**Hand-over after the visit to the hobby chain**

They want an electric, radio-controlled 1/10 scale short course truck, sold ready to run. Their buyers are beginners who drive on grass, gravel and tarmac, often in the wet. Jumps, kerb hits and rolling over count as normal use. They plan on 20,000 trucks a year.

**What it must do**
- All four wheels drive. It must not scrub or hop round tight turns on tarmac.
- Gearing for at least 45 km/h at the motor's no-load speed.
- At least 40 mm of wheel travel.
- Turn round inside a 2.3 m circle, body included.
- Mass with battery: 3.2 kg at most.
- Fit assembled into their shelf carton, 600 x 340 x 270 mm inside.
- Working white lights at the front, fed from the drive battery.
- Battery changed without tools.
- Run through puddles, wet grass and grit.

**What it must fit (all stocked by their shops)**
- Wheels: 12 mm hexagon drive, M4 axle thread.
- Battery: two-cell, 7.4 V, 139 x 47 x 25 mm, 290 g. Some owners will fit packs of the same footprint that are 35 to 39 mm high.
- Motor: brushless, 36 mm can, 60 mm long, 5 mm shaft with a flat, two M3 holes 25 mm apart, 23,300 rpm at 7.4 V, 400 W.
- Steering servo: standard size, 40 x 20 mm case, 48 x 10 mm hole pattern, 23-tooth spline, 15 kg cm at 6 V.

**Who makes it**
A model-vehicle factory with plastics, rubber, sheet-metal, casting, machining, gear, wire, heat-treatment, finishing and electronics departments. Its regular suppliers add extrusions, composites, belts, chains, bearings, fasteners, laser cutting, welding and radio gear.

## Design

## What the use asks

The truck comes to an estimated 3.17 kg ready to run. I size it for 3.3 kg, as taller packs weigh more, with three load cases:

- **Landing:** ten times the weight on four wheels. 3.3 x 9.81 x 10 / 4 = 81 N a wheel.
- **Grip:** the whole weight on one axle at a friction of 1. With 112 mm tyres, 3.3 x 9.81 x 0.056 = 1.81 N m at that axle.
- **Steering:** the servo gives 1.47 N m at stall.

## Getting power to four wheels

1. **Shafts, not belts.** The drive line lies 23 mm above the deck. A belt that made the 4:1 axle reduction from a 15-tooth pulley of 3 mm pitch would need a 60-tooth one, 57 mm across. Its radius of 28.6 mm would cut into the deck. A 40-tooth bevel gear of module 1 fits.

2. **The motor lies lengthwise beside the drive line.** One spur pair then reaches the centre, and only the axles need bevel reductions. A motor set across the truck would need another bevel pair.

3. **Ratios of 17:40 and 10:40.** One motor turn moves the truck 17/40 x 10/40 x π x 112 = 37.4 mm. At 23,300 rpm that is 14.5 m/s, or 52 km/h.

4. **Three differentials.** In the tightest turn the middle of the rear axle runs on a radius of about 0.77 m. The outer rear wheel goes 37 % farther than the inner one, and the front axle 9 % farther than the rear. Solid axles would scrub. Each differential has four planets on a cross and is filled with thick silicone oil behind a gasket and two O-rings.

5. **Steel where the load is concentrated, acetal at the spur.** In a burst of 130 A, over twice the controller's rating, the motor gives about 0.39 N m, or 46 N at the pinion's pitch radius. Over 6.5 mm of shared face the spur's teeth see about 18 MPa. The bevel pinion carries 1.81 / 4 = 0.45 N m, about 100 N at its mean radius, so the bevels are case-hardened steel. A wheel shaft takes 0.91 N m, which is 99 MPa of shear in its 3.6 mm neck.

## Wheels that rise, steer and stay driven

6. **Independent arms.** A live axle would carry a gear case about 49 mm high and need 40 mm of free height above it, where the steering and shocks go. Instead, an 82 mm lower arm and a shorter upper link guide each hub. The arm swings 32 degrees, which gives 47 mm at the wheel. One glass-filled nylon arm serves all four corners.

7. **The wheel's centre plane lies between its two bearings.** It is 11 mm outside the kingpin; the bearings are centred at 7 and 16 mm. Landing loads therefore do not overhang them.

8. **A cross joint at each wheel, a sliding pin at the differential.** Droop tilts the shaft 16 degrees and steering turns the wheel up to 28 across that, which makes less than 35 together. The joint allows 38.

9. **Oil-filled shocks, 26 mm of stroke.** They stand 50 mm out on the arm. The wheel moves 47 mm for these 26, so 81 N there becomes, on average over the stroke, 81 x 47 / 26 = 146 N in the shock. A rubber stop ends the stroke with the chassis still 7 mm off the ground.

10. **Two steering cranks.** One central post would stand in the centre shaft's path, so a post stands 26 mm to each side. The linkage turns the outer wheel 20 degrees and the inner one 27, which suits the turn's geometry. A spring-loaded vee between servo and crank gives way in a crash, at an estimated 0.75 N m, still to be tested.

## A flat spine and a light skin

11. **A 3 mm aluminium plate.** A flat plate of glass-filled nylon would need about 6.8 mm for equal stiffness, too thick to mould well. Deep ribs would take height under the drive line. A nylon brace 49 mm above the plate ties the axle cases together and holds the steering posts' upper ends. Left whole, the plate would bring the truck to 3.26 kg, so twelve openings take 0.09 kg out of it. None lies under the battery. Screw holes aside, at least 65 mm of plate is left across the truck, against 39 mm at the necks.

12. **A formed polycarbonate shell, 0.9 mm thick.** A moulded 2 mm shell would add about 0.2 kg over the plan area alone, and mass is already tight.

13. **Battery on the left, motor on the right.** The strap's posts have clip holes at three heights, and foam takes up the difference between packs. The same spring clip holds strap and shell. The motor's 400 W at 7.4 V is 54 A, so the waterproof controller is a 60 A one of at most 90 g. A 130 A one of 130 g would bring the truck to 3.21 kg.

14. **Nine lamps on one board behind the grille.** Each gets its own resistor on the receiver's 6 V, so no second battery is needed. A white lamp drops about 3.1 V, so 150 ohms pass (6 - 3.1) / 150 = 19 mA, or 0.17 A for all nine.

## How 20,000 trucks a year are made

- **Shell:** vacuum formed, drilled and routed. This asks for one skin, draft and soft edges.
- **Chassis and towers:** pierced, blanked and anodised. Each has one thickness and rounded corners.
- **Arms, hubs, cases, cranks, mounts and strap:** injection moulded in glass-filled nylon, with draft, thin walls and cored screw holes. The kingpin holes and the rear hubs' pin holes lie askew, so they are drilled in a jig.
- **Bumpers, skid plates, guards and wheels:** unfilled nylon, for toughness.
- **Motor mount:** die cast, then bored, milled and tapped.
- **Bevel and differential gears:** metal injection moulded and case hardened. This suits thin, even sections.
- **Motor pinion:** turned, hobbed and hardened at the teeth.
- **Shafts, couplers, axles and shock metalwork:** turned from bar.
- **Tyres, inserts, gaskets and bump stops:** compression moulded.
- **Springs, clips and sway bars:** formed from spring wire.
- **Bought:** motor, servo, controller, paired radio, battery, 18 sealed bearings, ball links, turnbuckles, pins, seals, lamps, resistors and screws.

## Order of assembly

1. Build, fill and close the differentials.
2. Lay differentials and pinions in the axle cases.
3. Join mount, centre differential, its case and the motor, set the mesh, and fit the pinion cover.
4. Screw the centre drive and cases to the chassis, trapping the centre shafts.
5. Add towers, arms, hubs, links and filled shocks.
6. Fit steering, guards, electronics and brace.
7. Add skid plates, body mounts, sway bars, bumpers and light bar.
8. Fit wheels, battery and shell.

## Check against the brief

| Target | Verdict |
|---|---|
| Four driven wheels, no scrubbing | Met in layout; feel on tarmac to be tested |
| 45 km/h geared | Met: 52 km/h at no load |
| 40 mm wheel travel | Met with the wheels straight: 47 mm; missed at full lock, where a front tyre touches the fender after 39 mm |
| 2.3 m turning circle | Met by geometry: about 2.0 m over the body; tyre slip to be tested |
| 3.2 kg | Not shown: the estimated 3.17 kg leaves only 0.03 kg; to be weighed |
| Carton 600 x 340 x 270 mm | Met: about 540 x 300 x 238 mm |
| Front lights from the drive battery | Met in layout: nine white lamps at 19 mA each |
| Battery change without tools | Met: six clips and a plug |
| Water and grit | To be tested; controller, servo and receiver are waterproof types and the bearings are sealed |
| Wheels, motor, servo, standard pack | Met: 12 mm hexagon, M4 thread, motor holes 25 mm apart, servo holes 48 x 10 mm, and 139.6 x 47.4 mm for the pack |
| Packs 35 to 39 mm high | Met for fit: the clip holes leave the 5 mm foam 1.5 to 5 mm of room; the motor is rated at 7.4 V, so higher voltage is to be tested once its maker has stated the limit |
| Jumps, kerbs, rolling over | To be tested, once the landing stresses in arms, towers and plate are worked out |

The model gives 3.30 kg with springs and bearings counted as solid rings. As coils and balls they weigh about 0.13 kg less, which leaves 3.17 kg. The springs' wire lengths and the bearings' listed masses must replace that estimate. The openings in the chassis plate cost stiffness and let in some grit, so the truck has to be weighed, and its pierced plate tested in landings.

**Weak spots still open**
- At full lock, a front tyre brushes the thin fender in the last 8 mm of bump. The shell needs more height there.
- The outer front wheel turns only 20 degrees, which the 2.0 m circle counts in.
- The steering's overload vee gives at about a third of the servo's stall torque at the crank. That protects the gears but limits steering force in ruts. If it proves too weak, it must get a stiffer spring.
- With 7 mm left at full bump, hard landings will reach the belly once rubber and tyres squash. The bump stop must be firmer or longer, at a cost of 7 mm of wheel travel at most.
- Through the openings in the plate, stones can knock the motor, servo and controller from below. Four openings lie under the centre shafts, so a stone or grit can also reach these and their cups as they turn. The openings need a thin cover, which isn't in the model yet.

design.py (build123d, millimetres) builds the pieces and their assembly, and ends with product, the parts list, where each made piece names the folder of its shop programs. Part 1 of 3:

FILE: design.py
"""Radio-controlled 1/10 short course truck with shaft four-wheel drive. The nose points to -x."""
from collections import defaultdict
from contextlib import contextmanager
from functools import cache
from math import acos, asin, atan, atan2, cos, degrees, hypot, pi, radians, sin, tan

from build123d import *


# Stance, at full droop
WHEELBASE, TRACK, TYRE_D, TYRE_W = 330, 243, 112, 47
AXLE_Z = TYRE_D / 2

DRAFT, PILOT, CLEAR = 1, 2.5, 3.2  # mould draft in degrees; holes that an M3 screw cuts its thread in, and passes through
PIN_HOLE, BUSH_HOLE, CLIP_HOLE, CASE_MOUTH, PINION_MOUTH, RUN_OUT = 3.15, 4.55, 1.5, 15.6, 9.2, 1.2

# Wheel and tyre; heights are outward from the middle of the tyre
BEAD_R, RIM_R, SPOKES, RING_BOLTS, LUGS, TREAD_BLOCKS = 35, 33, 12, 24, 6, 28
HEX, WHEEL_SEAT, NUT_SEAT = 12, 13.5, 17  # 12 mm hex: the standard wheel drive of the class
BEAD_RIB, BEAD_STRETCH, VENT = 1.3, 0.4, 2.5  # walls of the bead channels; grip of the beads, on the radius; breather holes
SHOULDER_BLOCK = [(-8.5, 9), (-1.5, 7.5), (4.4, 14), (4.4, 25), (-4.4, 25), (-4.4, 15.5)]
SIPE = [(-3.4, 11.2), (-2.7, 10.5), (0.5, 14.4), (0.5, 25), (-0.5, 25), (-0.5, 14.8)]
CENTRE_BLOCK = [(-5.5, 1.8), (-1.5, -0.4), (3.5, 1.6), (4.8, 5.4), (1.2, 6), (-1, 4), (-4.4, 5.8)]

# Axle sizes are (inboard from the axle, out from the middle, above the floor); the rear axle is the front one turned round.
# Chassis and drive
FLOOR, PLATE, CHASSIS_Y, CHASSIS_END = 54, 3, 81, 44.5
DECK, SHAFT_Z, TOP = FLOOR + PLATE, 80, 106  # top of the chassis, drive line, underside of brace and bumpers
MODULE, MOTOR_TEETH, SPUR_TEETH, PINION_TEETH, RING_TEETH = 1, 17, 40, 10, 40
DIFF_MODULE, SIDE_TEETH, PLANET_TEETH, PLANETS, BACKLASH = 0.9, 20, 10, 4, 0.2
MOTOR_Y, MOTOR_X, MOTOR_SCREWS = MODULE * (MOTOR_TEETH + SPUR_TEETH) / 2, 17.5, 25  # 540-size motor face: two M3 at 25
MOUNT_FACE, MOUNT_FOOT_X, MESH_SLOT = 13, 19.5, 2
DIFF_FLOOR, DIFF_LID, DIFF_BACK, DIFF_SEAT, DIFF_SCREW_R, DIFF_PIN = 7, 9, 11.5, 12, 12.8, 5.7  # from the middle of a differential
DIFF_SCREWS, DIFF_POCKET = 45, DIFF_SEAT + 4.15  # degrees from the cross; end of a bearing's pocket
SHIM, PLANET_BACK, SPIGOT = 0.2, 10.1, (10.6, 11.9, 9, 4.5)  # the lid's four tongues: radii, width, and where they bottom in the cup
GASKET, CUP_RIM = 1.5, DIFF_FLOOR - 1.2  # the gasket is squeezed by a fifth
BEARINGS = {"differential": (12, 18, 4), "pinion": (5, 11, 4), "inner hub": (10, 15, 4), "outer hub": (6, 12, 4)}
PINION_SHAFT, PINION_SEATS, HUB_SEATS, CASE_BOSS, CASE_ROOM = 4.99, (22, 28), (5, 14), (27, 11.5), 21
CUP_D, CUP_BORE, CUP_MOUTH, CUP_SINK, CUP_FLOOR, CUP_SLOT, CUP_SLOT_END = 11, 7.2, 4, 1.9, 5.4, 2.7, 4.8  # drive cups, about the middle of the ball
OUTDRIVE_Y, KINGPIN_Y, BONE_BALL, BONE_END, BONE_NECK, BONE_FILLET, BONE_PIN = 27, 110.5, 7, 3, 3.6, 1, 2.5
PLUNGE, SUNK = 1, 1.2  # at full droop a wheel shaft stands so far out in its cup; a centre shaft lies so far in
BONE, WHEEL_BONE = 89, hypot(KINGPIN_Y - OUTDRIVE_Y - PLUNGE, SHAFT_Z - AXLE_Z)
JOINT_BALL, JOINT_END, JOINT_SWING, BARREL, BELL_D, BELL_BORE, BELL_MOUTH, BELL_FLOOR = 9, 4, 38, (5, 7.2), 13, 9.2, 3.2, 4.9  # cross joint at each wheel
COUPLER_BALL, COUPLER_START, COUPLER_SCREW = WHEELBASE / 2 - OUTDRIVE_Y + SUNK - BONE, PINION_SEATS[1] + 4.1, 37.5
PINION_HEEL, PINION_END, COUPLER_BORE, MOTOR_BORE = 20.4, COUPLER_BALL - 3.6, 5.02, 5.02
STUB_SEATS, BONE_HOLE = (9.99, 5.99), BONE_PIN - 0.02  # ground to slide into the bearings; reamed for a press fit
AXLE_PIN, HEX_START, HEX_END, AXLE_END = 19.1, 18.5, TRACK / 2 - KINGPIN_Y + WHEEL_SEAT, 35  # outward from the kingpin
HEX_BORE, HEX_SLOT, HEX_LAND = 6.1, (11.6, 2.2), (7.6, HUB_SEATS[1] + 4.05)  # the land bears on the bearing's inner ring only
STUB_SHOULDER = HUB_SEATS[0] - 0.2  # end play, so that the wheel nut cannot pinch the two bearings
CENTRE_SCREWS, COVER_SCREW, MOUNT_FEET = [(15, 19.4), (15, -19.4), (-15, 19.4)], (44, 15.5), (-13, 44)

# Suspension
HUB_BACK, HUB_LOW, HUB_HIGH, KINGPIN_BOSS, BUSH, BALL_D, BALL_L, EYE = 9, 17, 24, 15, 4.3, 6.8, 8, 16
ARM_IN, ARM_OUT = Vector(0, 23, 62), Vector(0, KINGPIN_Y - HUB_BACK, AXLE_Z - HUB_LOW)
ARM, ARM_WAY, ARM_SPAN, ARM_EAR, BUMP = (ARM_OUT - ARM_IN).length, (ARM_OUT - ARM_IN).normalized(), 31, 14.5, 32  # 47 of wheel travel
CASTER, TOE_IN = 10, 2  # degrees, in the front carriers and the rear hubs
TOWER_X, TOWER_SCREWS, MOUNT_SCREWS, TOWER_EYE = 1, [(9.5, 109), (9.5, 121)], [(13, 130), (24, 143)], (6, 115)  # the eye leads the lamp wires: size, height
LINK_IN, LINK_OUT = Vector(8, 38, 97), Vector(8, KINGPIN_Y - HUB_BACK, AXLE_Z + HUB_HIGH)
SHOCK_X, SHOCK_ON_ARM = -13, 50
SHOCK_TOP, SHOCK_LOW = Vector(SHOCK_X, 42, 144), ARM_IN + ARM_WAY * SHOCK_ON_ARM + Vector(SHOCK_X, 0, 0)
SHOCK = (SHOCK_TOP - SHOCK_LOW).length
STROKE = SHOCK - (SHOCK_TOP - ARM_IN - (SHOCK_LOW - ARM_IN).rotate(Axis.X, BUMP)).length
SPRING_SEAT, COLLAR_Z, SHOCK_BORE, SHOCK_THREAD, GLAND_THREAD, FINE = EYE + 2, 76, 10.5, 14, 10, 0.75  # along the shock from its lower ball
BUMP_STOP, PISTON_T = (8, 4), 2.5
GLAND_Z = SPRING_SEAT + BUMP_STOP[1] + STROKE
BODY_Z, PISTON_Z, BODY_L = GLAND_Z + 1.5, GLAND_Z + 9.5, 42
SHOCK_SPRING, SAVER_SPRING = (1.4, 18.4, COLLAR_Z - SPRING_SEAT), (1.5, 12.6, 15)  # wire, outside, fitted length
PIN_BRACE, PIN_BRACE_X, BRACE_HOLE = (57, 10), ARM_SPAN + 0.2, 3.1
PIN_MOUNT_X, PIN_MOUNT_Y, PIN_MOUNT_TOP, HINGE_PIN = PIN_BRACE_X + PLATE + 3.5, 12.5, 9.5, 76
SWAY_WIRE, SWAY_AXIS, SWAY_Y, SWAY_BEND, SWAY_ON_ARM = 2, Vector(-63, 0, TOP - 1.05), 36, 3, 22
SWAY_LEVER, SWAY_TIP, SWAY_SWING = (25, 27), (13, 12), 22  # length, and fall in degrees; its turn at full bump

# Steering
POST, CRANK, DRAG, HORN, STEER_ARM, THROW, LOCK = (56, 26), 22, 15.5, 13, (19, -4), 19, (20.4, 26.6)  # throw of the cranks; lock of the outer and the inner wheel at full droop
SERVO_THROW = degrees(asin(CRANK * sin(radians(THROW)) / HORN))
LINK, CRANK_Z, HORN_Z, TUBE_Z, SAVER_NUT_Z = 2 * POST[1], 84, 103.5, 60.1, 61  # with the cranks at this height the toe stays within a degree over the wheel travel
TIE_IN, TIE_OUT = Vector(POST[0] - CRANK, POST[1], CRANK_Z - BALL_L / 2), Vector(0, KINGPIN_Y, AXLE_Z) + Vector(*STEER_ARM, 4 + BALL_L / 2).rotate(Axis.Y, CASTER)
SERVO, SERVO_EAR, SERVO_HOLES, SPLINE_TEETH = Vector(POST[0] + LINK - WHEELBASE / 2, POST[1] + CRANK - HORN + 10, DECK), 27, (5, 24), 23  # standard-size servo, 48 x 10 holes
SERVO_FEET, SERVO_ARCH, HORN_T = (7.5, SERVO_HOLES[1]), 13, 6  # the horn and its ball's screw swing clear over the servo's lid

# Fittings
BATTERY, BATTERY_AT, STOP_POST, STOP_SCREWS = (139, 47, 25), Vector(39.5, -47, DECK), 5.5, 15  # two-cell hard-case pack
PACKS, STRAP_T, FOAM, FOAM_FITTED = (BATTERY[2], 35.5, 39), 3, (100, 12, 5), 3.5  # heights of two- and three-cell packs; the foam takes up 1.5 either way
PLUG, PLUG_JAW, CONTROLLER, CONTROLLER_EARS = (40, 20, 10), 6, Vector(-68, -40, DECK), [(27, 18), (-27, -18)]
WIRE_BRIDGES = (-120, -35)
GUARD_X, GUARD_L, GUARD_SCREWS, GUARD_SCREW_Y = 10, 200, (-86, 0, 86), 75
SKID_LOW, SKID_HIGH, BRACE_T, LAMP_X, LAMP_LEG = (-PIN_MOUNT_X, 6), (-68, 24), 4, -231, (40, 117)
LAMPS, LAMP_PITCH, BOARD, WIRE_PADS, WIRE_PAD_V = 9, 12, (112, 10, 1.6), (-7.6, -4.4), -1.6
LED, RESISTOR, RESISTOR_V = (3.5, 2.8, 1.9), (3.2, 1.6, 0.55), 2.8  # each resistor sits above its lamp
CLIP_WIRE, CLIP_LEG, PAD = 1.2, 9, (19.5, 12, 4.9)
CLIP = [(19.5, 240, 3.9), (3.2, -80, 1.5), (2.4, 40, 3), (3, -60, 1.5), (4.5, 0, 0)]  # straight, then a bend: angle and radius


def outline(points, inset=0.0):
    """A closed wire through (u, v, corner radius), moved in by inset (one value, or one for each side)."""
    p, n = [Vector(*q[:2]) for q in points], len(points)
    hand = 1 if sum(p[i - 1].cross(p[i]).Z for i in range(n)) > 0 else -1
    way = [(p[(i + 1) % n] - p[i]).normalized() for i in range(n)]
    by, corners = inset if isinstance(inset, list) else [inset] * n, []
    for i, q in enumerate(points):
        a, b = way[i - 1], way[i]
        turn = atan2(a.cross(b).Z, a.dot(b))
        at = p[i] + (b * by[i - 1] - a * by[i]) * (hand / sin(turn))
        most = 0.48 * min((p[i] - p[i - 1]).length, (p[i] - p[(i + 1) % n]).length) / tan(abs(turn) / 2)
        r = len(q) > 2 and q[2] and max(min(q[2], most) - by[i] * (hand if turn > 0 else -hand), 0.3)
        back = r * tan(abs(turn) / 2)
        corners.append((at - a * back, at + (b - a).normalized() * (r / cos(turn / 2) - r), at + b * back) if r else (at,))
    edges = []
    for c, d in zip(corners, corners[1:] + corners[:1]):
        edges += [Edge.make_three_point_arc(*c)] if len(c) > 1 else []
        edges.append(Edge.make_line(c[-1], d[0]))
    return Wire(edges)


def both(half):
    """The whole of an outline that is symmetric about v = 0."""
    return [*half, *((u, -v, *r) for u, v, *r in half[::-1] if v)]


def lofted(plane, rows, inset=0.0, ruled=False):
    """A solid through outlines at stations along the plane's normal; inset is measured square to its faces."""
    at, wires = list(rows), []
    for k, station in enumerate(at):
        a, b, here = at[max(k - 1, 0)], at[min(k + 1, len(at) - 1)], rows[station]
        mid = lambda row, i: (Vector(*row[i][:2]) + Vector(*row[(i + 1) % len(row)][:2])) / 2
        side = lambda i: (Vector(*here[(i + 1) % len(here)][:2]) - Vector(*here[i][:2])).normalized()
        lean = [side(i).cross(mid(rows[b], i) - mid(rows[a], i)).Z / (b - a) for i in range(len(here))]
        wires.append(plane.offset(station) * outline(here, [inset * hypot(1, s) for s in lean]))
    return Solid.make_loft(wires, ruled or len(at) == 2)


def prism(plane, points, start, end, inset=0.0):
    return Solid.extrude(plane.offset(start) * Face(outline(points, inset)), plane.z_dir * (end - start))


def rod(a, b, d):
    a, b = Vector(a), Vector(b)
    return Solid.make_cylinder(d / 2, (b - a).length, Plane(a, z_dir=b - a))


def pair(shape):
    return [shape, shape.mirror(Plane.XZ)]


ACROSS = Plane(origin=(0, 0, 0), x_dir=(0, 0, 1), z_dir=(1, 0, 0))  # u = z, v = across, stations along x
SIDE = Plane.XZ  # u = x, v = z, stations toward the left side


# Features, added to the part that is being built. Heights run along the plane's normal; drafted ones narrow toward z1.
def pad(points, z0, z1, plane=Plane.XY, mode=Mode.ADD, draft=DRAFT):
    ends = [Pos(0, 0, z) * outline(points, abs(z - z0) * tan(radians(draft))) for z in (z0, z1)]
    add(plane * (Solid.make_loft(ends, True) if draft else Solid.extrude(Face(ends[0]), (0, 0, z1 - z0))), mode=mode)


def pocket(points, z0, z1, plane=Plane.XY, draft=DRAFT):
    pad(points, z0, z1, plane, Mode.SUBTRACT, draft)


def boss(spots, d, z0, z1, plane=Plane.XY, mode=Mode.ADD, draft=DRAFT):
    tip = d / 2 - abs(z1 - z0) * tan(radians(draft))
    feet = [Plane((u, v, z0), (1, 0, 0), (0, 0, z1 - z0)) for u, v in spots]
    add([plane * (Solid.make_cone(d / 2, tip, abs(z1 - z0), foot) if draft else Solid.make_cylinder(d / 2, abs(z1 - z0), foot)) for foot in feet], mode=mode)


def bore(spots, d, z0, z1, plane=Plane.XY, draft=0):
    boss(spots, d, z0, z1, plane, Mode.SUBTRACT, draft)


def pilot(spots, z0, z1, plane=Plane.XY):
    """Cored for a thread-forming screw that enters at z0."""
    bore(spots, PILOT + 0.08, z0, z1, plane, 0.55)


def spun(profile, plane=Plane.XY, mode=Mode.ADD):
    """Revolves (radius, height, corner radius) about the plane's normal."""
    add(plane * Solid.revolve(Plane.XZ * Face(outline(profile)), 360, Axis.Z), mode=mode)


def flats(across, z0, z1):
    """Two spanner flats that face along x."""
    for side in (-1, 1):
        pocket(oblong(side * across / 2, side * 20, -20, 20), z0, z1, draft=0)


def circle_of(count, radius, start=0):
    return [(radius * cos(a), radius * sin(a)) for k in range(count) for a in [radians(start + 360 * k / count)]]


def hexagon(flats):
    return circle_of(6, flats / 2 / cos(pi / 6))


def oblong(u0, u1, v0, v1, r=0):
    return [(u0, v0, r), (u1, v0, r), (u1, v1, r), (u0, v1, r)]


def quad(u, v):
    return [(u, v), (-u, v), (-u, -v), (u, -v)]


def rib(points, width, z0, z1, plane=Plane.XY):
    for a, b in zip(points, points[1:]):
        a, b = Vector(*a), Vector(*b)
        pad(oblong(0, (b - a).length, -width / 2, width / 2), z0, z1, plane * Location(a, degrees(atan2((b - a).Y, (b - a).X))))
    boss(points, width + 0.6, z0, z1, plane)


def turned(profile):
    with BuildPart() as part:
        spun(profile)
    return part.part


def ring(inner, outer, height):
    return turned(oblong(inner / 2, outer / 2, 0, height))


def teeth(count, pitch_r, stretch, module, shift, at, phase=0):
    """A closed outline of involute teeth. A bevel gear's are those of its back cone, stretch times as large; at() maps radius and angle to a point."""
    r, pressure = pitch_r * stretch, radians(20)
    base, root, tip = r * cos(pressure), r - (1.25 - shift) * module, r + (1 + shift) * module
    involute = lambda rho: tan(a := acos(min(base / rho, 1))) - a
    half = lambda rho: stretch * (((pi / 2 + 2 * shift * tan(pressure)) * module - BACKLASH / 2) / (2 * r) + involute(r) - involute(rho))
    low = max(base, root + 0.3 * module)
    flank = [(root, half(low) + 0.08 * module / pitch_r), *((rho, half(rho)) for rho in (low, (low + tip) / 2, tip))]
    rows = [[at(rho, 2 * pi * (k + phase) / count + side * a) for side in (-1, 1) for rho, a in flank[::-side]] for k in range(count)]
    edges = []
    for p, after in zip(rows, rows[1:] + rows[:1]):
        edges += [Edge.make_line(*p[:2]), Edge.make_three_point_arc(*p[1:4]), Edge.make_line(*p[3:5]), Edge.make_three_point_arc(*p[4:7]), Edge.make_line(*p[6:]), Edge.make_line(p[7], after[0])]
    return Wire(edges)


def spur_teeth(count, z0, z1, phase=0):
    face = Face(teeth(count, MODULE * count / 2, 1, MODULE, 0, lambda r, a: (r * cos(a), r * sin(a), z0), phase))
    return Solid.extrude(face, (0, 0, z1 - z0))


def bevel_teeth(count, mate, module, shift, z0, z1, phase=0):
    """Straight bevel teeth between two heights; the cones meet at the origin."""
    cone, pitch_r = atan2(count, mate), module * count / 2
    spread = lambda rho: tan(cone + atan((rho - pitch_r / cos(cone)) * sin(cone) / pitch_r))
    ends = [teeth(count, pitch_r, 1 / cos(cone), module, shift, lambda r, a: (z * spread(r) * cos(a), z * spread(r) * sin(a), z), phase) for z in (z0, z1)]
    return Solid.make_loft(ends, True)


def tapped(d, pitch, depth, point=0):
    """The profile of a blind thread that opens at z = 0, with room for the tool's lead."""
    return [(0, depth + point), ((d - pitch) / 2, depth), ((d - pitch) / 2, depth - RUN_OUT), (d / 2, depth - RUN_OUT), (d / 2, 0)]


def countersink(spots, d, z, plane=Plane.XY):
    """For an ISO 10642 head that ends flush at height z."""
    boss(spots, 2.24 * d + 0.1, z, z - 0.62 * d - 0.05, plane, Mode.SUBTRACT, 45)

# Shell. Outlines are (u, v, corner radius); half outlines are mirrored about the middle of the truck.
SKIN, HEM, EDGE_R, STEP = 0.9, 50, 4, 0.9  # wall as formed; foot of the forming tool; panel edges; panel steps
HOOD_Y = (0, 66, 113, 156)
HOOD = {-254: (148, 144, 127, 92), -238: (157, 154.5, 141, 108), -224: (162.5, 160.5, 153, 127), -210: (167, 165.5, 161.5, 146), -192: (171, 170, 166, 158),  # x: heights at HOOD_Y
        -165: (172.5, 172, 169, 162), -135: (173, 172.5, 170, 163), -105: (173.5, 173, 170, 162), -80: (180, 177.5, 172, 158), -45: (190, 184, 174, 152)}
NOSE = {HEM: [(-252, 0, 450), (-242, 70, 120), (-226.5, 135, 12), (-78, 145, 7), (-46, 112, 8)],  # z: plan of the front clip
        195: [(-245, 0, 450), (-235.5, 68, 120), (-211.5, 131.5, 12), (-111, 140, 7), (-76, 105, 8)]}
HOOD_PANEL = [(-230, 58), (-217, 110, 3), (-190, 113.5, 300), (-150, 115, 300), (-86, 114), (-70, 95), (-70, 58.5)]
HOOD_WELL, WELL_Z = [(-252, 65), (-215, 68, 300), (-180, 72, 300), (-102, 76, 3)], 168
SCOOP, SCOOP_Z = {160: [(-215, 49, 4), (-110, 60.5)], 171: [(-202, 38.5, 3), (-110, 49.5)]}, 170
COWL = [(-116, 160), (-124, WELL_Z - 1), (-103, 172.4), (-98, 172.4), (-98, 160)]
GRILLE, LOUVRES = [(119.5, 0, 900), (119, 74, 4), (126, 85, 4), (150, 86), (151, 0)], (116, 129, 142)  # z, y; heights of the fender vents
FASCIA = [(2, 141.5), (3.2, 115)]  # how far the grille surround and the bumper stand proud, and their tops
LAMP_Z, LAMP_SLOT, LAMP_WINDOW = 132, 11, oblong(-345, -222, -64, 64, 40)
CAB = {0: [(-96, HEM), (-95, 173, 12), (-22, 238, 45), (86, 236, 14), (95, HEM)],  # y: side view of the cab
       130: [(-78, HEM), (-77, 169.5, 12), (-8, 225, 45), (86, 222, 14), (95, HEM)]}
DOOR_Y, BELT_Y, BELT_Z, ROOF_Y, ROOF_Z, PILLAR_R = 123.5, 118, 164, 94, 250, 8
SCREEN = [(-85, 0, 600), (-74.5, 99, 2), (-31.5, 85, 7), (-38.5, 0, 500)]
WINDOW = [[(-59, 167, 4), (-64, 177, 4), (-10, 221, 18), (55, 220, 7), (54, 168.5, 14)], [(-57, 169, 3), (-58, 174.5, 3), (-8, 215.5, 16), (48, 214.5, 6), (48, 171, 11)]]
DOOR = [[(-54.5, 94, 2), (-66.5, 162, 2), (67.5, 162, 2), (67.5, 93, 2)], [(-52.5, 99, 2), (-63.5, 161, 2), (65.5, 161, 2), (65.5, 96, 2)]]
SILL = oblong(-68.5, 76, HEM + 6 - BELT_Z, -6.5)  # stands proud below the door's top edge, so that the door needs no undercut
FUEL_CAP, FUEL_CAP_D = (73, 193), 13
WING_Y = (92, 124, 156)
WING = {60: (164, 160, 152), 100: (167, 163.5, 154), 150: (169.5, 166, 154), 200: (169, 165.5, 153), 245: (165, 163, 151), 300: (155, 154.5, 143)}  # x: heights at WING_Y
TAIL = {HEM: [(59, 105), (90, 146, 14), (228, 147.5, 200), (295, 130, 5), (295, 94, 12), (283, 58, 20)],
        180: [(61, 105), (97, 141, 14), (226, 142, 200), (287, 124, 5), (287, 96, 12), (276, 58, 20)]}
FLARES = [({122: [(-223.5, HEM), (-220.5, 120, 20), (-200, 161, 18), (-100, 163, 6), (-72, HEM)],  # y: outline; then the lip: y, toe and outline
            135: [(-225.5, HEM), (-222.5, 120, 20), (-201, 160, 18), (-101, 160, 6), (-73, HEM)]},
           (144.5, 0.03, [(-221.5, HEM), (-217.5, 120, 20), (-200, 154, 16), (-105, 153, 14), (-86, HEM)])),
          ({124: [(72, HEM), (101, 159, 28), (258, 156, 24), (282, HEM)], 141: [(82, HEM), (105, 157, 28), (244, 154, 24), (264, HEM)]},
           (149, 0, [(83, HEM), (114, 143, 12), (215, 141, 14), (242, HEM)]))]
TRIM = [(-270, 0), (-270, 94.5), (-230, 94.5, 6), (-222, 114, 7), (-212, 120, 5), (-197, 147, 14), (-108, 147, 12), (-93, 66), (-84, 66), (-57, 71, 8),
        (72, 71, 5), (88, 78, 5), (118, 137.5, 14), (212, 137.5, 14), (223, 96), (254, 100, 5), (278, 111, 8), (305, 111), (305, 0)]

POSTS, POST_SEATS, POST_Y, POST_D = (-142, 169), (WELL_Z, 164), 56.5, 5  # front and rear body posts: x, and the shell's height there
BED_X, BED_Z, BED_FALL, BED_END, CAGE_D, CAGE_SINK = 158, 164, 0.245, 272, 7, 1.9
BED_WALL = Plane((274, 58, 136), z_dir=(0.125, -0.5, 1))
BED_POCKETS = [[(249, 91), (271.5, 91), (268.5, 67), (240, 72.5)], [(215.5, 91), (243.5, 91), (235, 73), (214, 77)], [(208, 92), (206, 78), (193, 80)], [(183, 92), (201.5, 92), (189, 81)]]
VALLEY = [(130, 96, 169.5), (310, 95.5, 153)]  # a place on its wall, which leans 35 degrees, at each end
TAIL_LIP = [(200, 130, 153), (297, 130, 153), (286.3, 95, 153), (276.3, 57, 135)]  # where the bed's rear edge begins to fall
TRAY, WEDGE = [(184, 25, 5), (184, 63, 5), (BED_END, 50, 3), (BED_END, 24, 3)], [(163, 150), (163, 162.3), (264, 152.3), (273.5, 132), (255, 132)]

RAMP_RISE, RAMP_Y, FAN, FAN_D = 0.68, 76, (134, 29), 45


# ---------------------------------------------------------------- shell: each form is a solid that lies t inside the outer face
def eased(body, radius):
    """Rounds the edge between a panel's top and its walls."""
    walls = [f for f in body.faces() if f.bounding_box().min.Z < HEM + 3]
    tops = [f for f in body.faces() if f not in walls]
    return body.fillet(radius, [e for f in tops for e in f.edges() if any(e in w.edges() for w in walls)])


@cache
def hood(t):
    xs, wires = list(HOOD), []
    for a, x, b in zip(xs[:1] + xs, xs, xs[1:] + xs[-1:]):
        half = [(z - t * hypot(1, (zb - za) / (b - a)), y) for z, za, zb, y in zip(HOOD[x], HOOD[a], HOOD[b], HOOD_Y)]
        crown = [Vector(x, y, z) for z, y in sorted(both(half), key=lambda p: p[1])]
        sides = Wire.make_polygon([crown[-1], (x, HOOD_Y[-1], 0), (x, -HOOD_Y[-1], 0), crown[0]], close=False)
        wires.append(Wire([Edge.make_spline(crown, parameters=[p.Y for p in crown]), *sides.edges()]))
    return Solid.make_loft(wires)


def nose(t):
    return lofted(Plane.XY, {z: both(plan) for z, plan in NOSE.items()}, t)


def cab_profile(t):
    (_, middle), (y, side) = CAB.items()
    return lofted(SIDE, {-y: side, 0: middle, y: side}, t)


def deck_z(x):
    return BED_Z - BED_FALL * (x - BED_X)


def dropped(points, panel, plane=Plane.XY):
    """Where the corners of an outline lie on a panel, seen along the plane's normal, each with its radius."""
    ray = lambda u, v: Axis(plane.from_local_coords((u, v)), plane.z_dir)
    return [(max((hit for hit, _ in panel.find_intersection_points(ray(u, v))), key=plane.z_dir.dot), *r) for u, v, *r in points]


def bevelled(corners, way, inset, plane=Plane.XY):
    """A solid whose walls run through the corners at 45 degrees; way is 1 for a raised panel and -1 for a sunken one."""
    local = [tuple(plane.to_local_coords(at)) for at, *_ in corners]
    moved = [Vector(vertex) for vertex in outline([p[:2] for p in local], 0.01).vertices()]
    inward = [100 * min((at - Vector(u, v) for at in moved), key=abs) for u, v, _ in local]
    row = lambda w: [(u + m.X * way * (w - h), v + m.Y * way * (w - h), *r) for (u, v, h), m, (_, *r) in zip(local, inward, corners)]
    return lofted(plane, {w: row(w) for w in (min(p[2] for p in local) - 6, max(p[2] for p in local) + 3)}, way * inset)


def dent(plane, points, depth, t, slope=35):
    """A sunken panel in a flat wall."""
    spread = lambda z: -z / tan(radians(slope)) - t * tan(radians(slope / 2))
    return Solid.make_loft([plane.offset(z - t) * outline(points, spread(z)) for z in (0.6, -depth)], True)


def nose_plan(z):
    (low, a), (high, b) = NOSE.items()
    return [tuple(p + (q - p) * (z - low) / (high - low) for p, q in zip(*ends)) for ends in zip(a, b)]


def front_clip(t):
    face = Plane((0, 0, 0), (0, 0, 1), (-1, 0, 0))
    with BuildPart() as part:
        add(eased((hood(t) & nose(t)).solid(), EDGE_R - t))
        add(pair(hood(t - 0.7) & nose(t + 2) & bevelled(dropped(HOOD_PANEL, hood(0)), 1, t)))
        add(bevelled(dropped(both(HOOD_WELL), hood(0)), -1, t) - hood(t + 1.2).split(Plane.XY.offset(WELL_Z - t), Keep.BOTTOM), mode=Mode.SUBTRACT)
        add(lofted(Plane.XY, {z: both(plan) for z, plan in SCOOP.items()}, t).split(Plane.XY.offset(SCOOP_Z - t), Keep.BOTTOM))
        add(prism(SIDE, COWL, -80, 80, t) & hood(t + 0.3))
        for proud, top in FASCIA:
            rows = ((HEM, proud), (top - 0.4 * t, proud), (top - 0.4 * t + 1.4 * (proud + 0.5), -0.5))
            add(Solid.make_loft([Pos(0, 0, z) * outline(both(nose_plan(z)), t - out) for z, out in rows], True).split(Plane.YZ.offset(-206), Keep.BOTTOM))
        add(bevelled(dropped(both(GRILLE), nose(-FASCIA[0][0]), face), -1, t, face) - nose(t - STEP), mode=Mode.SUBTRACT)  # open at the top
        for z in LOUVRES:
            a, b = (Vector(*corner[:2]) for corner in nose_plan(z)[3:])
            scoop = lambda out: [(-6, out - 1.5), (3, out - 1.5), (10, out + 5.5), (-13, out + 5.5)]
            rows = [Pos(0, 0, z + h - 0.4 * t) * outline(scoop(out), -t) for h, out in ((-3, 3), (0, 0), (9, 0))]
            add(pair(Plane((a + b) / 2, b - a, (0, 0, 1)) * Solid.make_loft(rows, True)), mode=Mode.SUBTRACT)
    return part.part


def cab(t):
    flank = both([(HEM - 5, DOOR_Y), (BELT_Z, BELT_Y, 12), (ROOF_Z, ROOF_Y)])
    upper = Plane((0, -BELT_Y, BELT_Z), (1, 0, 0), (0, BELT_Z - ROOF_Z, BELT_Y - ROOF_Y))
    lower = Plane((0, -BELT_Y, BELT_Z), (1, 0, 0), (0, HEM - 5 - BELT_Z, DOOR_Y - BELT_Y))
    with BuildPart() as part:
        body = (cab_profile(t) & prism(ACROSS, flank, -120, 120, t)).solid()
        sides = [f for f in body.faces() if abs(f.normal_at().Y) > 0.8]
        add(body.fillet(PILLAR_R - t, [e for f in sides for e in f.edges() if sum(e in s.edges() for s in sides) == 1 and e.center().Z > HEM + 5]))
        add(bevelled(dropped(both(SCREEN), cab_profile(0)), -1, t, Plane((0, 0, 0), z_dir=(-1, 0, 1.15))) - cab_profile(t + STEP), mode=Mode.SUBTRACT)
        add(pair(Solid.make_loft([lower.offset(z - t) * outline(SILL, z - 1.4 + 0.4 * t) for z in (-0.3, 1.4)], True)))
        (x, z), r = FUEL_CAP, FUEL_CAP_D / 2
        cap = [oblong(x - r - 1.8, x + r + 1.8, z - r - 1.8, z + r + 2, r + 1.8), oblong(x - r, x + r, z - r, z + r - 1.5, r)]
        for wall, floor, (rim, panel) in ((upper, upper.offset(-1.4), WINDOW), (lower.offset(1.4), lower.offset(0.8) * Rot(1.5, 0, 0), DOOR), (upper, upper.offset(-0.8), cap)):
            on = lambda plane, points: Pos(wall.z_dir * -t) * (plane * outline([(x, (z - BELT_Z) / wall.y_dir.Z, r) for x, z, r in points], -t / 4))
            add(pair(Solid.make_loft([on(wall.offset(0.2), rim), on(floor, panel)], True)), mode=Mode.SUBTRACT)
    return part.part


def bed(t):
    deck, ramp = Plane((BED_X, 0, BED_Z), z_dir=(BED_FALL, 0, 1)), Plane((BED_X, 0, BED_Z), z_dir=(RAMP_RISE, 0, 1))
    ramp_z = lambda x: BED_Z + RAMP_RISE * (BED_X - x)
    onto = lambda plane, points: [(*tuple(plane.to_local_coords(plane.intersect(Axis((x, y, 0), (0, 0, 1)))))[:2], *r) for x, y, *r in points]
    with BuildPart() as part:
        top = lofted(ACROSS, {x: both([*zip(zs, WING_Y, (20, 10, 0)), (0, WING_Y[-1])]) for x, zs in WING.items()}, t)
        valley = lofted(ACROSS, {x: both([(z + h, y + 0.7 * h) for h in (-35, 25)]) for x, y, z in VALLEY}, -t)
        left, right = pair(valley.split(deck.offset(-t)).split(ramp.offset(-t)).split(BED_WALL.offset(-t)))
        add(eased((top & lofted(Plane.XY, {z: both(plan) for z, plan in TAIL.items()}, t)).solid(), EDGE_R - t))
        add(left & right, mode=Mode.SUBTRACT)
        lip = bevelled([(Vector(x, y, z),) for x, y, z in both(TAIL_LIP)], 1, t)
        add(valley.split(Plane.YZ.offset(BED_END - 5)).split(Plane.XY.offset(130)).split(Plane.XY.offset(155), Keep.BOTTOM) - lip, mode=Mode.SUBTRACT)
        for plan in BED_POCKETS:
            add(pair(dent(BED_WALL, onto(BED_WALL, [(*p, 1.5) for p in plan]), STEP, t)), mode=Mode.SUBTRACT)
        floor = Plane((TRAY[0][0], 0, deck_z(TRAY[0][0]) - 7), z_dir=(0.175, 0, 1)).offset(-t)
        add(pair(dent(deck, onto(deck, TRAY), 8, t, 55).split(floor)), mode=Mode.SUBTRACT)
        wedge = (prism(SIDE, WEDGE, -30, 30, t) & lofted(ACROSS, {x: both([(z - 30, 29), (z + 5, 13)]) for x, z in ((160, 163), (280, 151))}, t)).solid()
        add(wedge.fillet(2 - t, [edge for edge in wedge.edges() if max(v.Z - deck_z(v.X) for v in edge.vertices()) > 5]))
        add(lofted(ACROSS, {x: both([(158, y), (ramp_z(x), RAMP_Y + 3.5, 1.5)]) for x, y in ((85, 108), (BED_X - 5, RAMP_Y + 11))}, t))
        for y in (-FAN[1], FAN[1]):
            for d, depth in ((FAN_D, 0), (FAN_D - 9, STEP)):
                bore(onto(ramp, [(FAN[0], y)]), d + 2 + 0.6 * t, 0.3, -STEP, ramp.offset(-depth - t), 55)
        boss([(POSTS[1], y) for y in (-POST_Y, POST_Y)], 27 - 2.8 * t, 157, POST_SEATS[1] - t, draft=45)  # level seats for the clips
        knot = Vector(BED_X, RAMP_Y, BED_Z - CAGE_SINK)
        for end in ((85, RAMP_Y, ramp_z(85) - CAGE_SINK / 0.8), (BED_END - 3, 56, deck_z(BED_END - 3) - CAGE_SINK)):  # roll cage
            add(pair(rod(knot, end, CAGE_D - 2 * t)))
        for at in (knot, end):
            add(pair(Pos(at) * Rot(0, 110, 0) * Solid.make_sphere(CAGE_D / 2 + 0.2 - t)))
    return part.part


@cache
def shell_form(t):
    with BuildPart() as part:
        add([front_clip(t), cab(t), bed(t)])
        for roots, (y, toe, lip) in FLARES:
            face = Plane((-WHEELBASE / 2, -y + t, 150), (1, -toe, 0), (-toe, -1, 0.045)) * Pos(WHEELBASE / 2, -150)
            add(pair(Solid.make_loft([*(SIDE.offset(at - t / 2) * outline(root, 0.85 * t) for at, root in roots.items()), face * outline(lip, 0.55 * t)], True)))
    return part.part


def make_shell():
    with BuildPart() as part:
        add(shell_form(0))
        add(shell_form(SKIN), mode=Mode.SUBTRACT)
        add(prism(SIDE, TRIM, -170, 170), mode=Mode.SUBTRACT)
        add(prism(Plane.XY, LAMP_WINDOW, LAMP_Z - LAMP_SLOT / 2, LAMP_Z + LAMP_SLOT / 2), mode=Mode.SUBTRACT)
        bore([(x, y) for x in POSTS for y in (-POST_Y, POST_Y)], POST_D + 0.5, 155, 175)
    return part.part


# ---------------------------------------------------------------- wheels
def barrel_r(z):
    return BEAD_R + (21 - z) * tan(radians(DRAFT))


def make_tyre():
    r, w = TYRE_D / 2, TYRE_W / 2
    mirror_z = lambda half: [*half, *((a, -z, *c) for a, z, *c in half[::-1] if z)]
    envelope = Solid.revolve(Plane.XZ * Face(outline(mirror_z([(44, w - 0.7), (r - 4.6, w - 0.7), (r - 1.8, w - 3.4), (r, w - 12)]))), 360, Axis.Z)
    sipe_floor = Solid.make_cylinder(r - 2.3, TYRE_W + 4, Plane.XY.offset(-w - 2))
    lining = mirror_z([(38.2, 18), (38.2, 19.4), (43, 20.6, 13), (r - 6.2, 19, 3), (r - 4.7, 6.8)])
    carcass = Solid.revolve(Plane.XZ * Face(outline(mirror_z([(40, w - 3), (r - 5.6, w - 3.3), (r - 3.6, 6.8)]))), 360, Axis.Z)
    shoulder = (prism(Plane.YZ, SHOULDER_BLOCK, r - 6.6, r + 1) & envelope) - carcass - (prism(Plane.YZ, SIPE, r - 4, r + 1) - sipe_floor)
    centre = prism(Plane.YZ, CENTRE_BLOCK, r - 4.2, r + 1) & envelope
    lugs = [prism(Plane.XY, both([(foot, half), (r - 5, 4)]), w - 3, w) - prism(Plane.XY, both([(foot + 1.3, half - 1.1), (r - 4, 2.4)]), w - 0.45, w + 1)
            for foot, half in ((45, 3.6), (46.5, 2.2))]
    with BuildPart() as part:
        skin = mirror_z([(38, 21.4), (43, 22.8, 15), (r - 4.4, 20.8, 5), (r - 2.7, 6.8)])
        bead = lambda *heights: [(barrel_r(z) - BEAD_STRETCH, z) for z in heights]
        spun([*bead(18, 21), (36.4, 21), (36.7, 22.2), (37.6, 22.2), *skin, *bead(-21.4, -18), *lining[::-1]])
        row = [Rot(0, 0, 360 * k / TREAD_BLOCKS) * block for k in range(TREAD_BLOCKS) for block in (shoulder, centre, lugs[k % 2])]
        add(row + [Rot(180, 0, 180 / TREAD_BLOCKS) * block for block in row])
    return part.part


def make_tyre_insert():
    side = lambda s: [(barrel_r(16 * s) + 0.1, 16 * s), (barrel_r(16 * s) + 1.6, 16.4 * s), (barrel_r(16 * s) + 1.7, 17.9 * s), (49.6, 17.9 * s, 3), (51.2, 6.8 * s)]
    return turned(side(-1) + side(1)[::-1])


def make_wheel():
    """Each bead lies in a channel between a flange and a rib."""
    rib_at = lambda z: [(barrel_r(z), z), (barrel_r(z) + BEAD_RIB, z - 0.1), (barrel_r(z) + BEAD_RIB, z - 1.3), (barrel_r(z - 1.4), z - 1.4)]
    with BuildPart() as part:
        spun([(2.1, WHEEL_SEAT), (2.1, NUT_SEAT), (6.3, NUT_SEAT), (6.6, 17.5), (13.6, 17.5), (14.2, 16.3), (26.6, 18.6), (27.4, 21.8), (RIM_R - 0.8, 21.8), (RIM_R - 0.7, 22.5),
              (BEAD_R + 0.6, 22.5), (BEAD_R + BEAD_RIB, 22), (BEAD_R + BEAD_RIB + 0.02, 21.1), (BEAD_R, 21), *rib_at(18), *rib_at(-16.6),
              (barrel_r(-21.4), -21.4), (38.5, -21.6), (38.5, -23), (barrel_r(-23) - 1.8, -23),
              (barrel_r(18) - 1.8, 18.6, 1), (29.4, 18.6), (29, 14.8), (14, WHEEL_SEAT)])
        bore([(0, 0)], VENT, -BEAD_R - 2, BEAD_R + 2, Plane.YZ)
        boss([(0, 0)], 18.5, WHEEL_SEAT, WHEEL_SEAT - 5)
        pocket(hexagon(HEX + 0.2), WHEEL_SEAT - 5, WHEEL_SEAT, draft=0.6)
        with BuildSketch(Plane.XY.offset(21)):
            with PolarLocations(0, SPOKES):
                add(Face(outline([(13.6, 0, 0.9), (26.2, -4.9, 2), (26.2, 4.9, 2)])))
        extrude(amount=-9, taper=DRAFT, mode=Mode.SUBTRACT)
        boss(circle_of(RING_BOLTS, 29.8), 2, 21.8, 22.6)  # dummy bead-lock bolts
        boss(circle_of(LUGS, 10, 30), 4.6, 17.5, 18)
        with BuildSketch(Plane.XY.offset(18)):  # dummy lug nuts
            with PolarLocations(10, LUGS, 30):
                RegularPolygon(1.7, 6)
        extrude(amount=1.6)
    return part.part


# ---------------------------------------------------------------- drive line
def diff_screws():
    return circle_of(4, DIFF_SCREW_R, DIFF_SCREWS)


def diff_hub(plane, start):
    """Bearing seat, outdrive bore and O-ring recess of cup and lid."""
    spun([(0, start), (6.8, start), (6.7, DIFF_SEAT), (6, DIFF_SEAT), (6, DIFF_SEAT + 4), (0, DIFF_SEAT + 4)], plane)
    bore([(0, 0)], 5.2, DIFF_FLOOR, DIFF_SEAT + 4, plane)
    bore([(0, 0)], 6.6, DIFF_FLOOR, DIFF_FLOOR + 1.2, plane)


def tongues(play=0.0):
    """They centre the lid in the cup, and stop it when the gasket is squeezed."""
    inner, outer, width, foot = SPIGOT
    with BuildPart() as part:
        for turn in (0, 90):
            pad(oblong(-outer - 1, outer + 1, -width / 2 - play, width / 2 + play), foot, DIFF_LID, Plane.XY * Rot(0, 0, turn), draft=0)
        spun(oblong(inner * (not play), outer + play, foot, DIFF_LID), mode=Mode.INTERSECT)
    return part.part


def make_differential_cup():
    rim = CUP_RIM
    with BuildPart() as part:
        boss([(0, 0)], 26.4, rim, -DIFF_LID - 0.5)
        boss(circle_of(8, DIFF_SCREW_R), 5.25, rim, -4, draft=0.6)
        with BuildPart(mode=Mode.SUBTRACT):
            boss([(0, 0)], 21.7, rim, -DIFF_FLOOR, draft=0.6)
            bore(diff_screws(), 5.5, -DIFF_FLOOR, rim, draft=0.6)
        for turn in (0, 90):
            pocket(oblong(-13, 13, -1.45, 1.45), rim, -1.3, Plane.XY * Rot(0, 0, turn), 0.6)
        add(tongues(0.03), mode=Mode.SUBTRACT)
        bore(diff_screws(), 2.13, rim, -2, draft=0.55)
        diff_hub(Plane.XY * Rot(180, 0, 0), DIFF_LID)
    return part.part


def make_differential_lid():
    with BuildPart() as part:
        boss([(0, 0)], 30.7, DIFF_FLOOR, DIFF_LID, draft=0)
        add(tongues())
        bore(diff_screws(), 2.7, DIFF_FLOOR, DIFF_LID)
        diff_hub(Plane.XY, DIFF_LID)
    return part.part


def make_differential_gasket():
    with BuildPart() as part:
        spun(oblong(10.2, 15.2, 0, GASKET))
        add(Pos(0, 0, -DIFF_FLOOR) * tongues(0.1), mode=Mode.SUBTRACT)
        bore(diff_screws(), 2.6, 0, GASKET)
    return part.part


def gear_web():
    """The dished middle by which spur and ring gear sit on a lid."""
    bore([(0, 0)], 31, DIFF_LID, 2, draft=-2)
    bore([(0, 0)], 18.5, DIFF_LID, DIFF_BACK)
    bore(diff_screws(), 2.7, DIFF_LID, DIFF_BACK)
    countersink(diff_screws(), 2.5, DIFF_BACK)


def make_spur():
    with BuildPart() as part:
        add(spur_teeth(SPUR_TEETH, 4, DIFF_BACK, 0.5))
        gear_web()
    return part.part


def make_ring_gear():
    with BuildPart() as part:
        add(bevel_teeth(RING_TEETH, PINION_TEETH, MODULE, -0.35, 3.6, DIFF_BACK, 0.5))
        boss([(0, 0)], 40.8, DIFF_BACK, 3, mode=Mode.INTERSECT)
        gear_web()
    return part.part


def make_bevel_pinion():
    heel, end = PINION_HEEL, PINION_END
    with BuildPart() as part:
        add(bevel_teeth(PINION_TEETH, RING_TEETH, MODULE, 0.35, 15.7, heel))
        spun([(0, heel), (3.4, heel), (3.3, PINION_SEATS[0]), (PINION_SHAFT / 2, PINION_SEATS[0]), (PINION_SHAFT / 2, end), (0, end)])
        bore([(0, 0)], 3, 15.7, heel + 0.5, draft=4)
        pocket(oblong(-3, 3, 2, 3), COUPLER_START + 1.5, end, draft=0)  # flat for the set screw
    return part.part


def make_side_gear():
    back = DIFF_FLOOR - SHIM - 0.1
    with BuildPart() as part:
        add(bevel_teeth(SIDE_TEETH, PLANET_TEETH, DIFF_MODULE, -0.25, 2.9, back))
        boss([(0, 0)], 19, back, 2, mode=Mode.INTERSECT)
        bore([(0, 0)], 5.2, 2, back)
        pocket(oblong(-4.3, 4.3, -1.1, 1.1), back, DIFF_PIN - 1.05, draft=0)
    return part.part


def make_planet():
    with BuildPart() as part:
        add(bevel_teeth(PLANET_TEETH, SIDE_TEETH, DIFF_MODULE, 0.25, 6.2, 9, 0.5))
        boss([(0, 0)], 10.4, 9, 6, mode=Mode.INTERSECT)
        boss([(0, 0)], 5, 9, PLANET_BACK)
        bore([(0, 0)], 2.7, 6, 11)
    return part.part


def make_cross():
    with BuildPart() as part:
        add([rod((*a, 0), (-a[0], -a[1], 0), 2.5) for a in circle_of(PLANETS, 12.7)[:2]])
        for z in (-2, 2):
            boss([(0, 0)], 7, 0, z)
    return part.part

def cup_outside(ball):
    return [(CUP_D / 2, ball + CUP_MOUTH - 0.3), (CUP_D / 2 - 0.3, ball + CUP_MOUTH)]


def cup_inside(ball):
    cone = CUP_BORE / 2 * tan(radians(20))
    return [(r, ball + z) for r, z in ((CUP_BORE / 2 + CUP_SINK * tan(pi / 6), CUP_MOUTH), (CUP_BORE / 2, CUP_MOUTH - CUP_SINK), (CUP_BORE / 2, cone - CUP_FLOOR), (0, -CUP_FLOOR))]


def cup_slot(ball):
    pocket(oblong(-6, 6, -CUP_SLOT / 2, CUP_SLOT / 2), ball + CUP_MOUTH, ball - CUP_SLOT_END, draft=0)


OUTDRIVE = [(0, 3.4), (2.2, 3.4), (2.5, 3.7), (2.5, DIFF_SEAT + 4.1), (4.5, DIFF_SEAT + 4.1), (CUP_D / 2, DIFF_SEAT + 5.1), *cup_outside(OUTDRIVE_Y)]
COUPLER = [(2.5, COUPLER_START), (3.4, COUPLER_START), (3.4, COUPLER_START + 1.6), (CUP_D / 2 - 0.3, COUPLER_START + 1.6), (CUP_D / 2, COUPLER_START + 1.9), *cup_outside(COUPLER_BALL)]
STUB_AXLE = [(0, AXLE_END), (1.5, AXLE_END), (2, AXLE_END - 0.5), (2, HEX_END - 1), (STUB_SEATS[1] / 2, HEX_END - 1), (STUB_SEATS[1] / 2, HUB_SEATS[0] + 5),
             (4.7, HUB_SEATS[0] + 4.3), (STUB_SEATS[0] / 2, HUB_SEATS[0] + 4), (STUB_SEATS[0] / 2, STUB_SHOULDER), (5.5, STUB_SHOULDER), (5.5, 4.4), (BELL_D / 2, 3.4), (BELL_D / 2, 0.3 - BELL_MOUTH), (BELL_D / 2 - 0.3, -BELL_MOUTH)]
BELL = [(BELL_BORE / 2 + 1.4 * tan(pi / 6), -BELL_MOUTH), (BELL_BORE / 2, 1.4 - BELL_MOUTH), (BELL_BORE / 2, BELL_FLOOR - BELL_BORE / 2 * tan(radians(20))), (0, BELL_FLOOR)]
FORK = BONE_PIN + 0.1  # the cross pin turns in the bell and swings in the ball
FORK_APEX = WHEEL_BONE - FORK / 2 / cos(radians(JOINT_SWING))


def make_outdrive():
    with BuildPart() as part:
        spun(OUTDRIVE + cup_inside(OUTDRIVE_Y))
        cup_slot(OUTDRIVE_Y)
        bore([(0, DIFF_PIN)], 2.1, -3, 3, Plane.YZ)
    return part.part


def make_coupler():
    with BuildPart() as part:
        spun([(0, COUPLER_START), *COUPLER[1:], *cup_inside(COUPLER_BALL)])
        bore([(0, 0)], COUPLER_BORE, COUPLER_START, COUPLER_BALL)
        cup_slot(COUPLER_BALL)
        bore([(0, COUPLER_SCREW)], 3, 0, -6, Plane.XZ)
    return part.part


def make_stub_axle():
    with BuildPart() as part:
        spun(STUB_AXLE + BELL)
        bore([(0, 0)], FORK, -BELL_D, BELL_D, Plane.XZ)
        bore([(0, AXLE_PIN)], 2.1, -4, 4, Plane.YZ)
    return part.part


def bone(length, ball, end, hole):
    """A shaft with a pinned ball at z = 0, and a cross-drilled one at its far end."""
    with BuildPart() as part:
        boss([(0, 0)], BONE_NECK, 0, length, draft=0)
        for z, d in ((0, BONE_BALL), (length, ball)):
            with Locations((0, 0, z)):
                Sphere(d / 2, rotation=(0, 0, 90))
        fillet([edge for edge in part.edges().filter_by(GeomType.CIRCLE) if edge.radius < BONE_NECK / 2 + 0.1], BONE_FILLET)
        boss([(0, 0)], 2 * ball, -BONE_END, length + end, mode=Mode.INTERSECT, draft=0)
        for z, d in ((0, BONE_HOLE), (length, hole)):
            bore([(0, z)], d, -ball, ball, Plane.YZ)
    return part.part


def make_drive_shaft():
    return bone(BONE, BONE_BALL, BONE_END, BONE_HOLE)


def make_wheel_shaft():
    """Its big ball holds the barrel, and is forked for the pin that passes through barrel and bell."""
    apex, fall = FORK_APEX, JOINT_BALL * tan(radians(JOINT_SWING))
    with BuildPart() as part:
        add(bone(WHEEL_BONE, JOINT_BALL, JOINT_END, BARREL[0] + 0.1))
        add(prism(Plane.YZ, [(0, apex), (JOINT_BALL, apex - fall), (0, apex + 3 * JOINT_BALL), (-JOINT_BALL, apex - fall)], -FORK / 2, FORK / 2), mode=Mode.SUBTRACT)
    return part.part


def make_joint_barrel():
    with BuildPart() as part:
        add(make_pin(*BARREL))
        bore([(0, 0)], BONE_HOLE, -BARREL[0], BARREL[0], Plane.YZ)
    return part.part


def make_wheel_hex():
    with BuildPart() as part:
        pad(hexagon(HEX), HEX_START, HEX_END, draft=0)
        boss([(0, 0)], *HEX_LAND, HEX_START, draft=0)
        bore([(0, 0)], HEX_BORE, HEX_LAND[1], HEX_END)
        with BuildSketch(Plane.XY.offset(HEX_LAND[1])):
            SlotOverall(*HEX_SLOT)
        extrude(amount=AXLE_PIN + 1 - HEX_LAND[1], mode=Mode.SUBTRACT)
    return part.part


MOTOR_PINION = (-1, 5, 12, 11)  # start of the hub, start and end of the teeth, hub diameter


def make_motor_pinion():
    start, face, end, hub = MOTOR_PINION
    with BuildPart() as part:
        add(spur_teeth(MOTOR_TEETH, face, end))
        boss([(0, 0)], hub, start, face, draft=0)
        bore([(0, 0)], MOTOR_BORE, start, end)
        bore([(0, (start + face) / 2)], 3, 0, hub, Plane.XZ)
    return part.part


def case_half(boss_height, *lugs):  # split level, so that the bearings drop in
    """Half an axle case, from its joint upward."""
    high, seat, (x, y) = SHAFT_Z - DECK - 0.1, BEARINGS["differential"][1] / 2, CASE_BOSS
    near, far = PINION_SEATS
    with BuildPart() as part:
        spun([(0, -18), (11.2, -18), (11.2, -13), (high, -13), (high, 13), (11.2, 13), (11.2, 18), (0, 18)], Plane.XZ)
        spun([(0, 15), (9.4, 15), (9.4, near + 1), (8.4, near + 1.5), (8.4, far + 5), (0, far + 5.4)], Plane.YZ)
        pad(oblong(-40, 40, -17.7, 17.7), 0, 30, mode=Mode.INTERSECT)
        for side in (-1, 1):
            pad(oblong(-x, x, side * 13.3 - 1.4, side * 13.3 + 1.4), 0, high - 0.2)
        pad(oblong(-x - 2, x + 2, -14, 14), 0, 2.5)
        boss(quad(x, y), 7.6, 0, boss_height)
        for lug in lugs:
            add(lug)
        with BuildPart(mode=Mode.PRIVATE) as room:
            add(rod((0, -13, 0), (0, 13, 0), 2 * CASE_ROOM))
            pad(oblong(-30, 30, -12.3, 12.3), 0, 30, mode=Mode.INTERSECT)
        add(room.part, mode=Mode.SUBTRACT)
        bore([(0, 0)], 2 * seat, -DIFF_POCKET, DIFF_POCKET, Plane.XZ)
        bore([(0, 0)], CASE_MOUTH, -18, 18, Plane.XZ)
        spun([(0, 15), (7.3, 15), (7.3, near - 0.5), (0, near - 0.3)], Plane.YZ, Mode.SUBTRACT)
        bore([(0, 0)], PINION_MOUTH, 15, 40, Plane.YZ)
        for start, end in ((near - 1, near + 4), (far, far + 4.2)):  # the outer rings lie against the rib between them
            bore([(0, 0)], BEARINGS["pinion"][1], start, end, Plane.YZ)
    return part.part


def make_lower_case():
    with BuildPart() as part:
        add(case_half(SHAFT_Z - DECK))
        bore(quad(*CASE_BOSS), CLEAR + 0.4, SHAFT_Z - DECK, 0, draft=0.55)
    return part.part


def make_upper_case():
    """Two tall lugs carry the tower on two rows of screws."""
    (y, low), (_, high) = [(y, z - SHAFT_Z) for y, z in TOWER_SCREWS]
    face = TOWER_X + PLATE
    with BuildPart() as lugs:
        for side in (-y, y):
            pad(oblong(face - 0.4, face + 11.5, side - 3.4, side + 3.4), 16, high + 3.2, draft=0.55)
        pocket(oblong(0, face, -20, 20), TOP - SHAFT_Z - 2.8, high + 4, draft=0)  # the tower's seat
    with BuildPart() as part:
        add(case_half(TOP - SHAFT_Z, lugs.part))
        for side in (-y, y):
            pocket(oblong(face + 2.2, face + 9, side - 1.4, side + 1.4), 16, low - 3)
        bore([(side * y, z) for side in (-1, 1) for z in (low, (low + high) / 2, high)], PILOT, face - 1, face + 12, Plane.YZ)  # the middle one only cores the lug
        for end in (0, TOP - SHAFT_Z):
            pilot(quad(*CASE_BOSS), end, (TOP - SHAFT_Z) / 2)
    return part.part


def motor_mount_casting():
    """Lies across the drive line: u toward the motor, v up."""
    face, low = MOUNT_FACE, DECK - SHAFT_Z
    with BuildPart() as part:
        pad([(-21, low + 0.3, 2), (48.5, low + 0.3, 2), (50, 23.5, 7), (-19, 23.5, 5), (-23, 8, 10)], face, MOTOR_X)
        boss([(0, 0)], 22.8, face, DIFF_SEAT, draft=5)
        for u in MOUNT_FEET:
            pad(oblong(u - 3.6, u + 3.6, low - 0.5, low + 8, 1), face, MOUNT_FOOT_X + 3.5, draft=1.5)
        bore([(0, 0)], BEARINGS["differential"][1] - 0.5, DIFF_SEAT, DIFF_POCKET, draft=3)
        bore([(0, 0)], CASE_MOUTH, DIFF_SEAT, DIFF_SEAT + 6, draft=2)
        with BuildSketch(Plane.XY.offset(face)):  # slots set the mesh
            with Locations((MOTOR_Y, 0)):
                SlotCenterToCenter(MESH_SLOT, 13.2)
                with GridLocations(0, MOTOR_SCREWS, 1, 2):
                    SlotCenterToCenter(MESH_SLOT, CLEAR)
        extrude(amount=MOTOR_X - face, taper=-DRAFT, mode=Mode.SUBTRACT)
        bore([*CENTRE_SCREWS, COVER_SCREW], CLEAR, face, MOTOR_X, draft=-DRAFT)
    return part.part


def make_motor_mount():
    with BuildPart() as part:
        add(motor_mount_casting())
        split(bisect_by=Plane.XZ.offset(SHAFT_Z - DECK), keep=Keep.BOTTOM)  # the soles are milled flat
        bore([(0, 0)], BEARINGS["differential"][1], DIFF_SEAT, DIFF_POCKET)
        bore([(u, MOUNT_FOOT_X) for u in MOUNT_FEET], 3, SHAFT_Z - DECK, SHAFT_Z - DECK - 8, Plane.XZ)
    return part.part


def centre_case_outside(play=0.0):
    return [(0, MOUNT_FACE), (22.9 + play, MOUNT_FACE), (22.7 + play, 1 - play), (18.2 + play, -play), (17.9 + play, -13.3, 2), (11.4, -13.3), (11.3, -DIFF_POCKET - 1.6), (0, -DIFF_POCKET - 1.6)]


PINION_ROOM = (33.4, -2.2)  # inside the cover: diameter, floor
SPUR_ROOM = MODULE * (SPUR_TEETH / 2 + 1) + 0.6  # inside the case: radius, clear of the spur's tips

def make_centre_case():
    """It holds the differential's front bearing, and is open toward the pinion."""
    face, seat = MOUNT_FACE, -DIFF_POCKET
    with BuildPart() as part:
        spun(centre_case_outside())
        boss(CENTRE_SCREWS, 6.8, face, 2)
        spun([(0, face), (SPUR_ROOM + 0.1, face), (SPUR_ROOM, 2.8), (16.3, 1.8), (16, -11.3), (9, -11.3), (9, seat), (7.8, seat), (7.8, seat - 2), (0, seat - 2)], mode=Mode.SUBTRACT)
        bore([(MOTOR_Y, 0)], PINION_ROOM[0], face, PINION_ROOM[1], draft=DRAFT)
        pilot(CENTRE_SCREWS, face, 4)
    return part.part
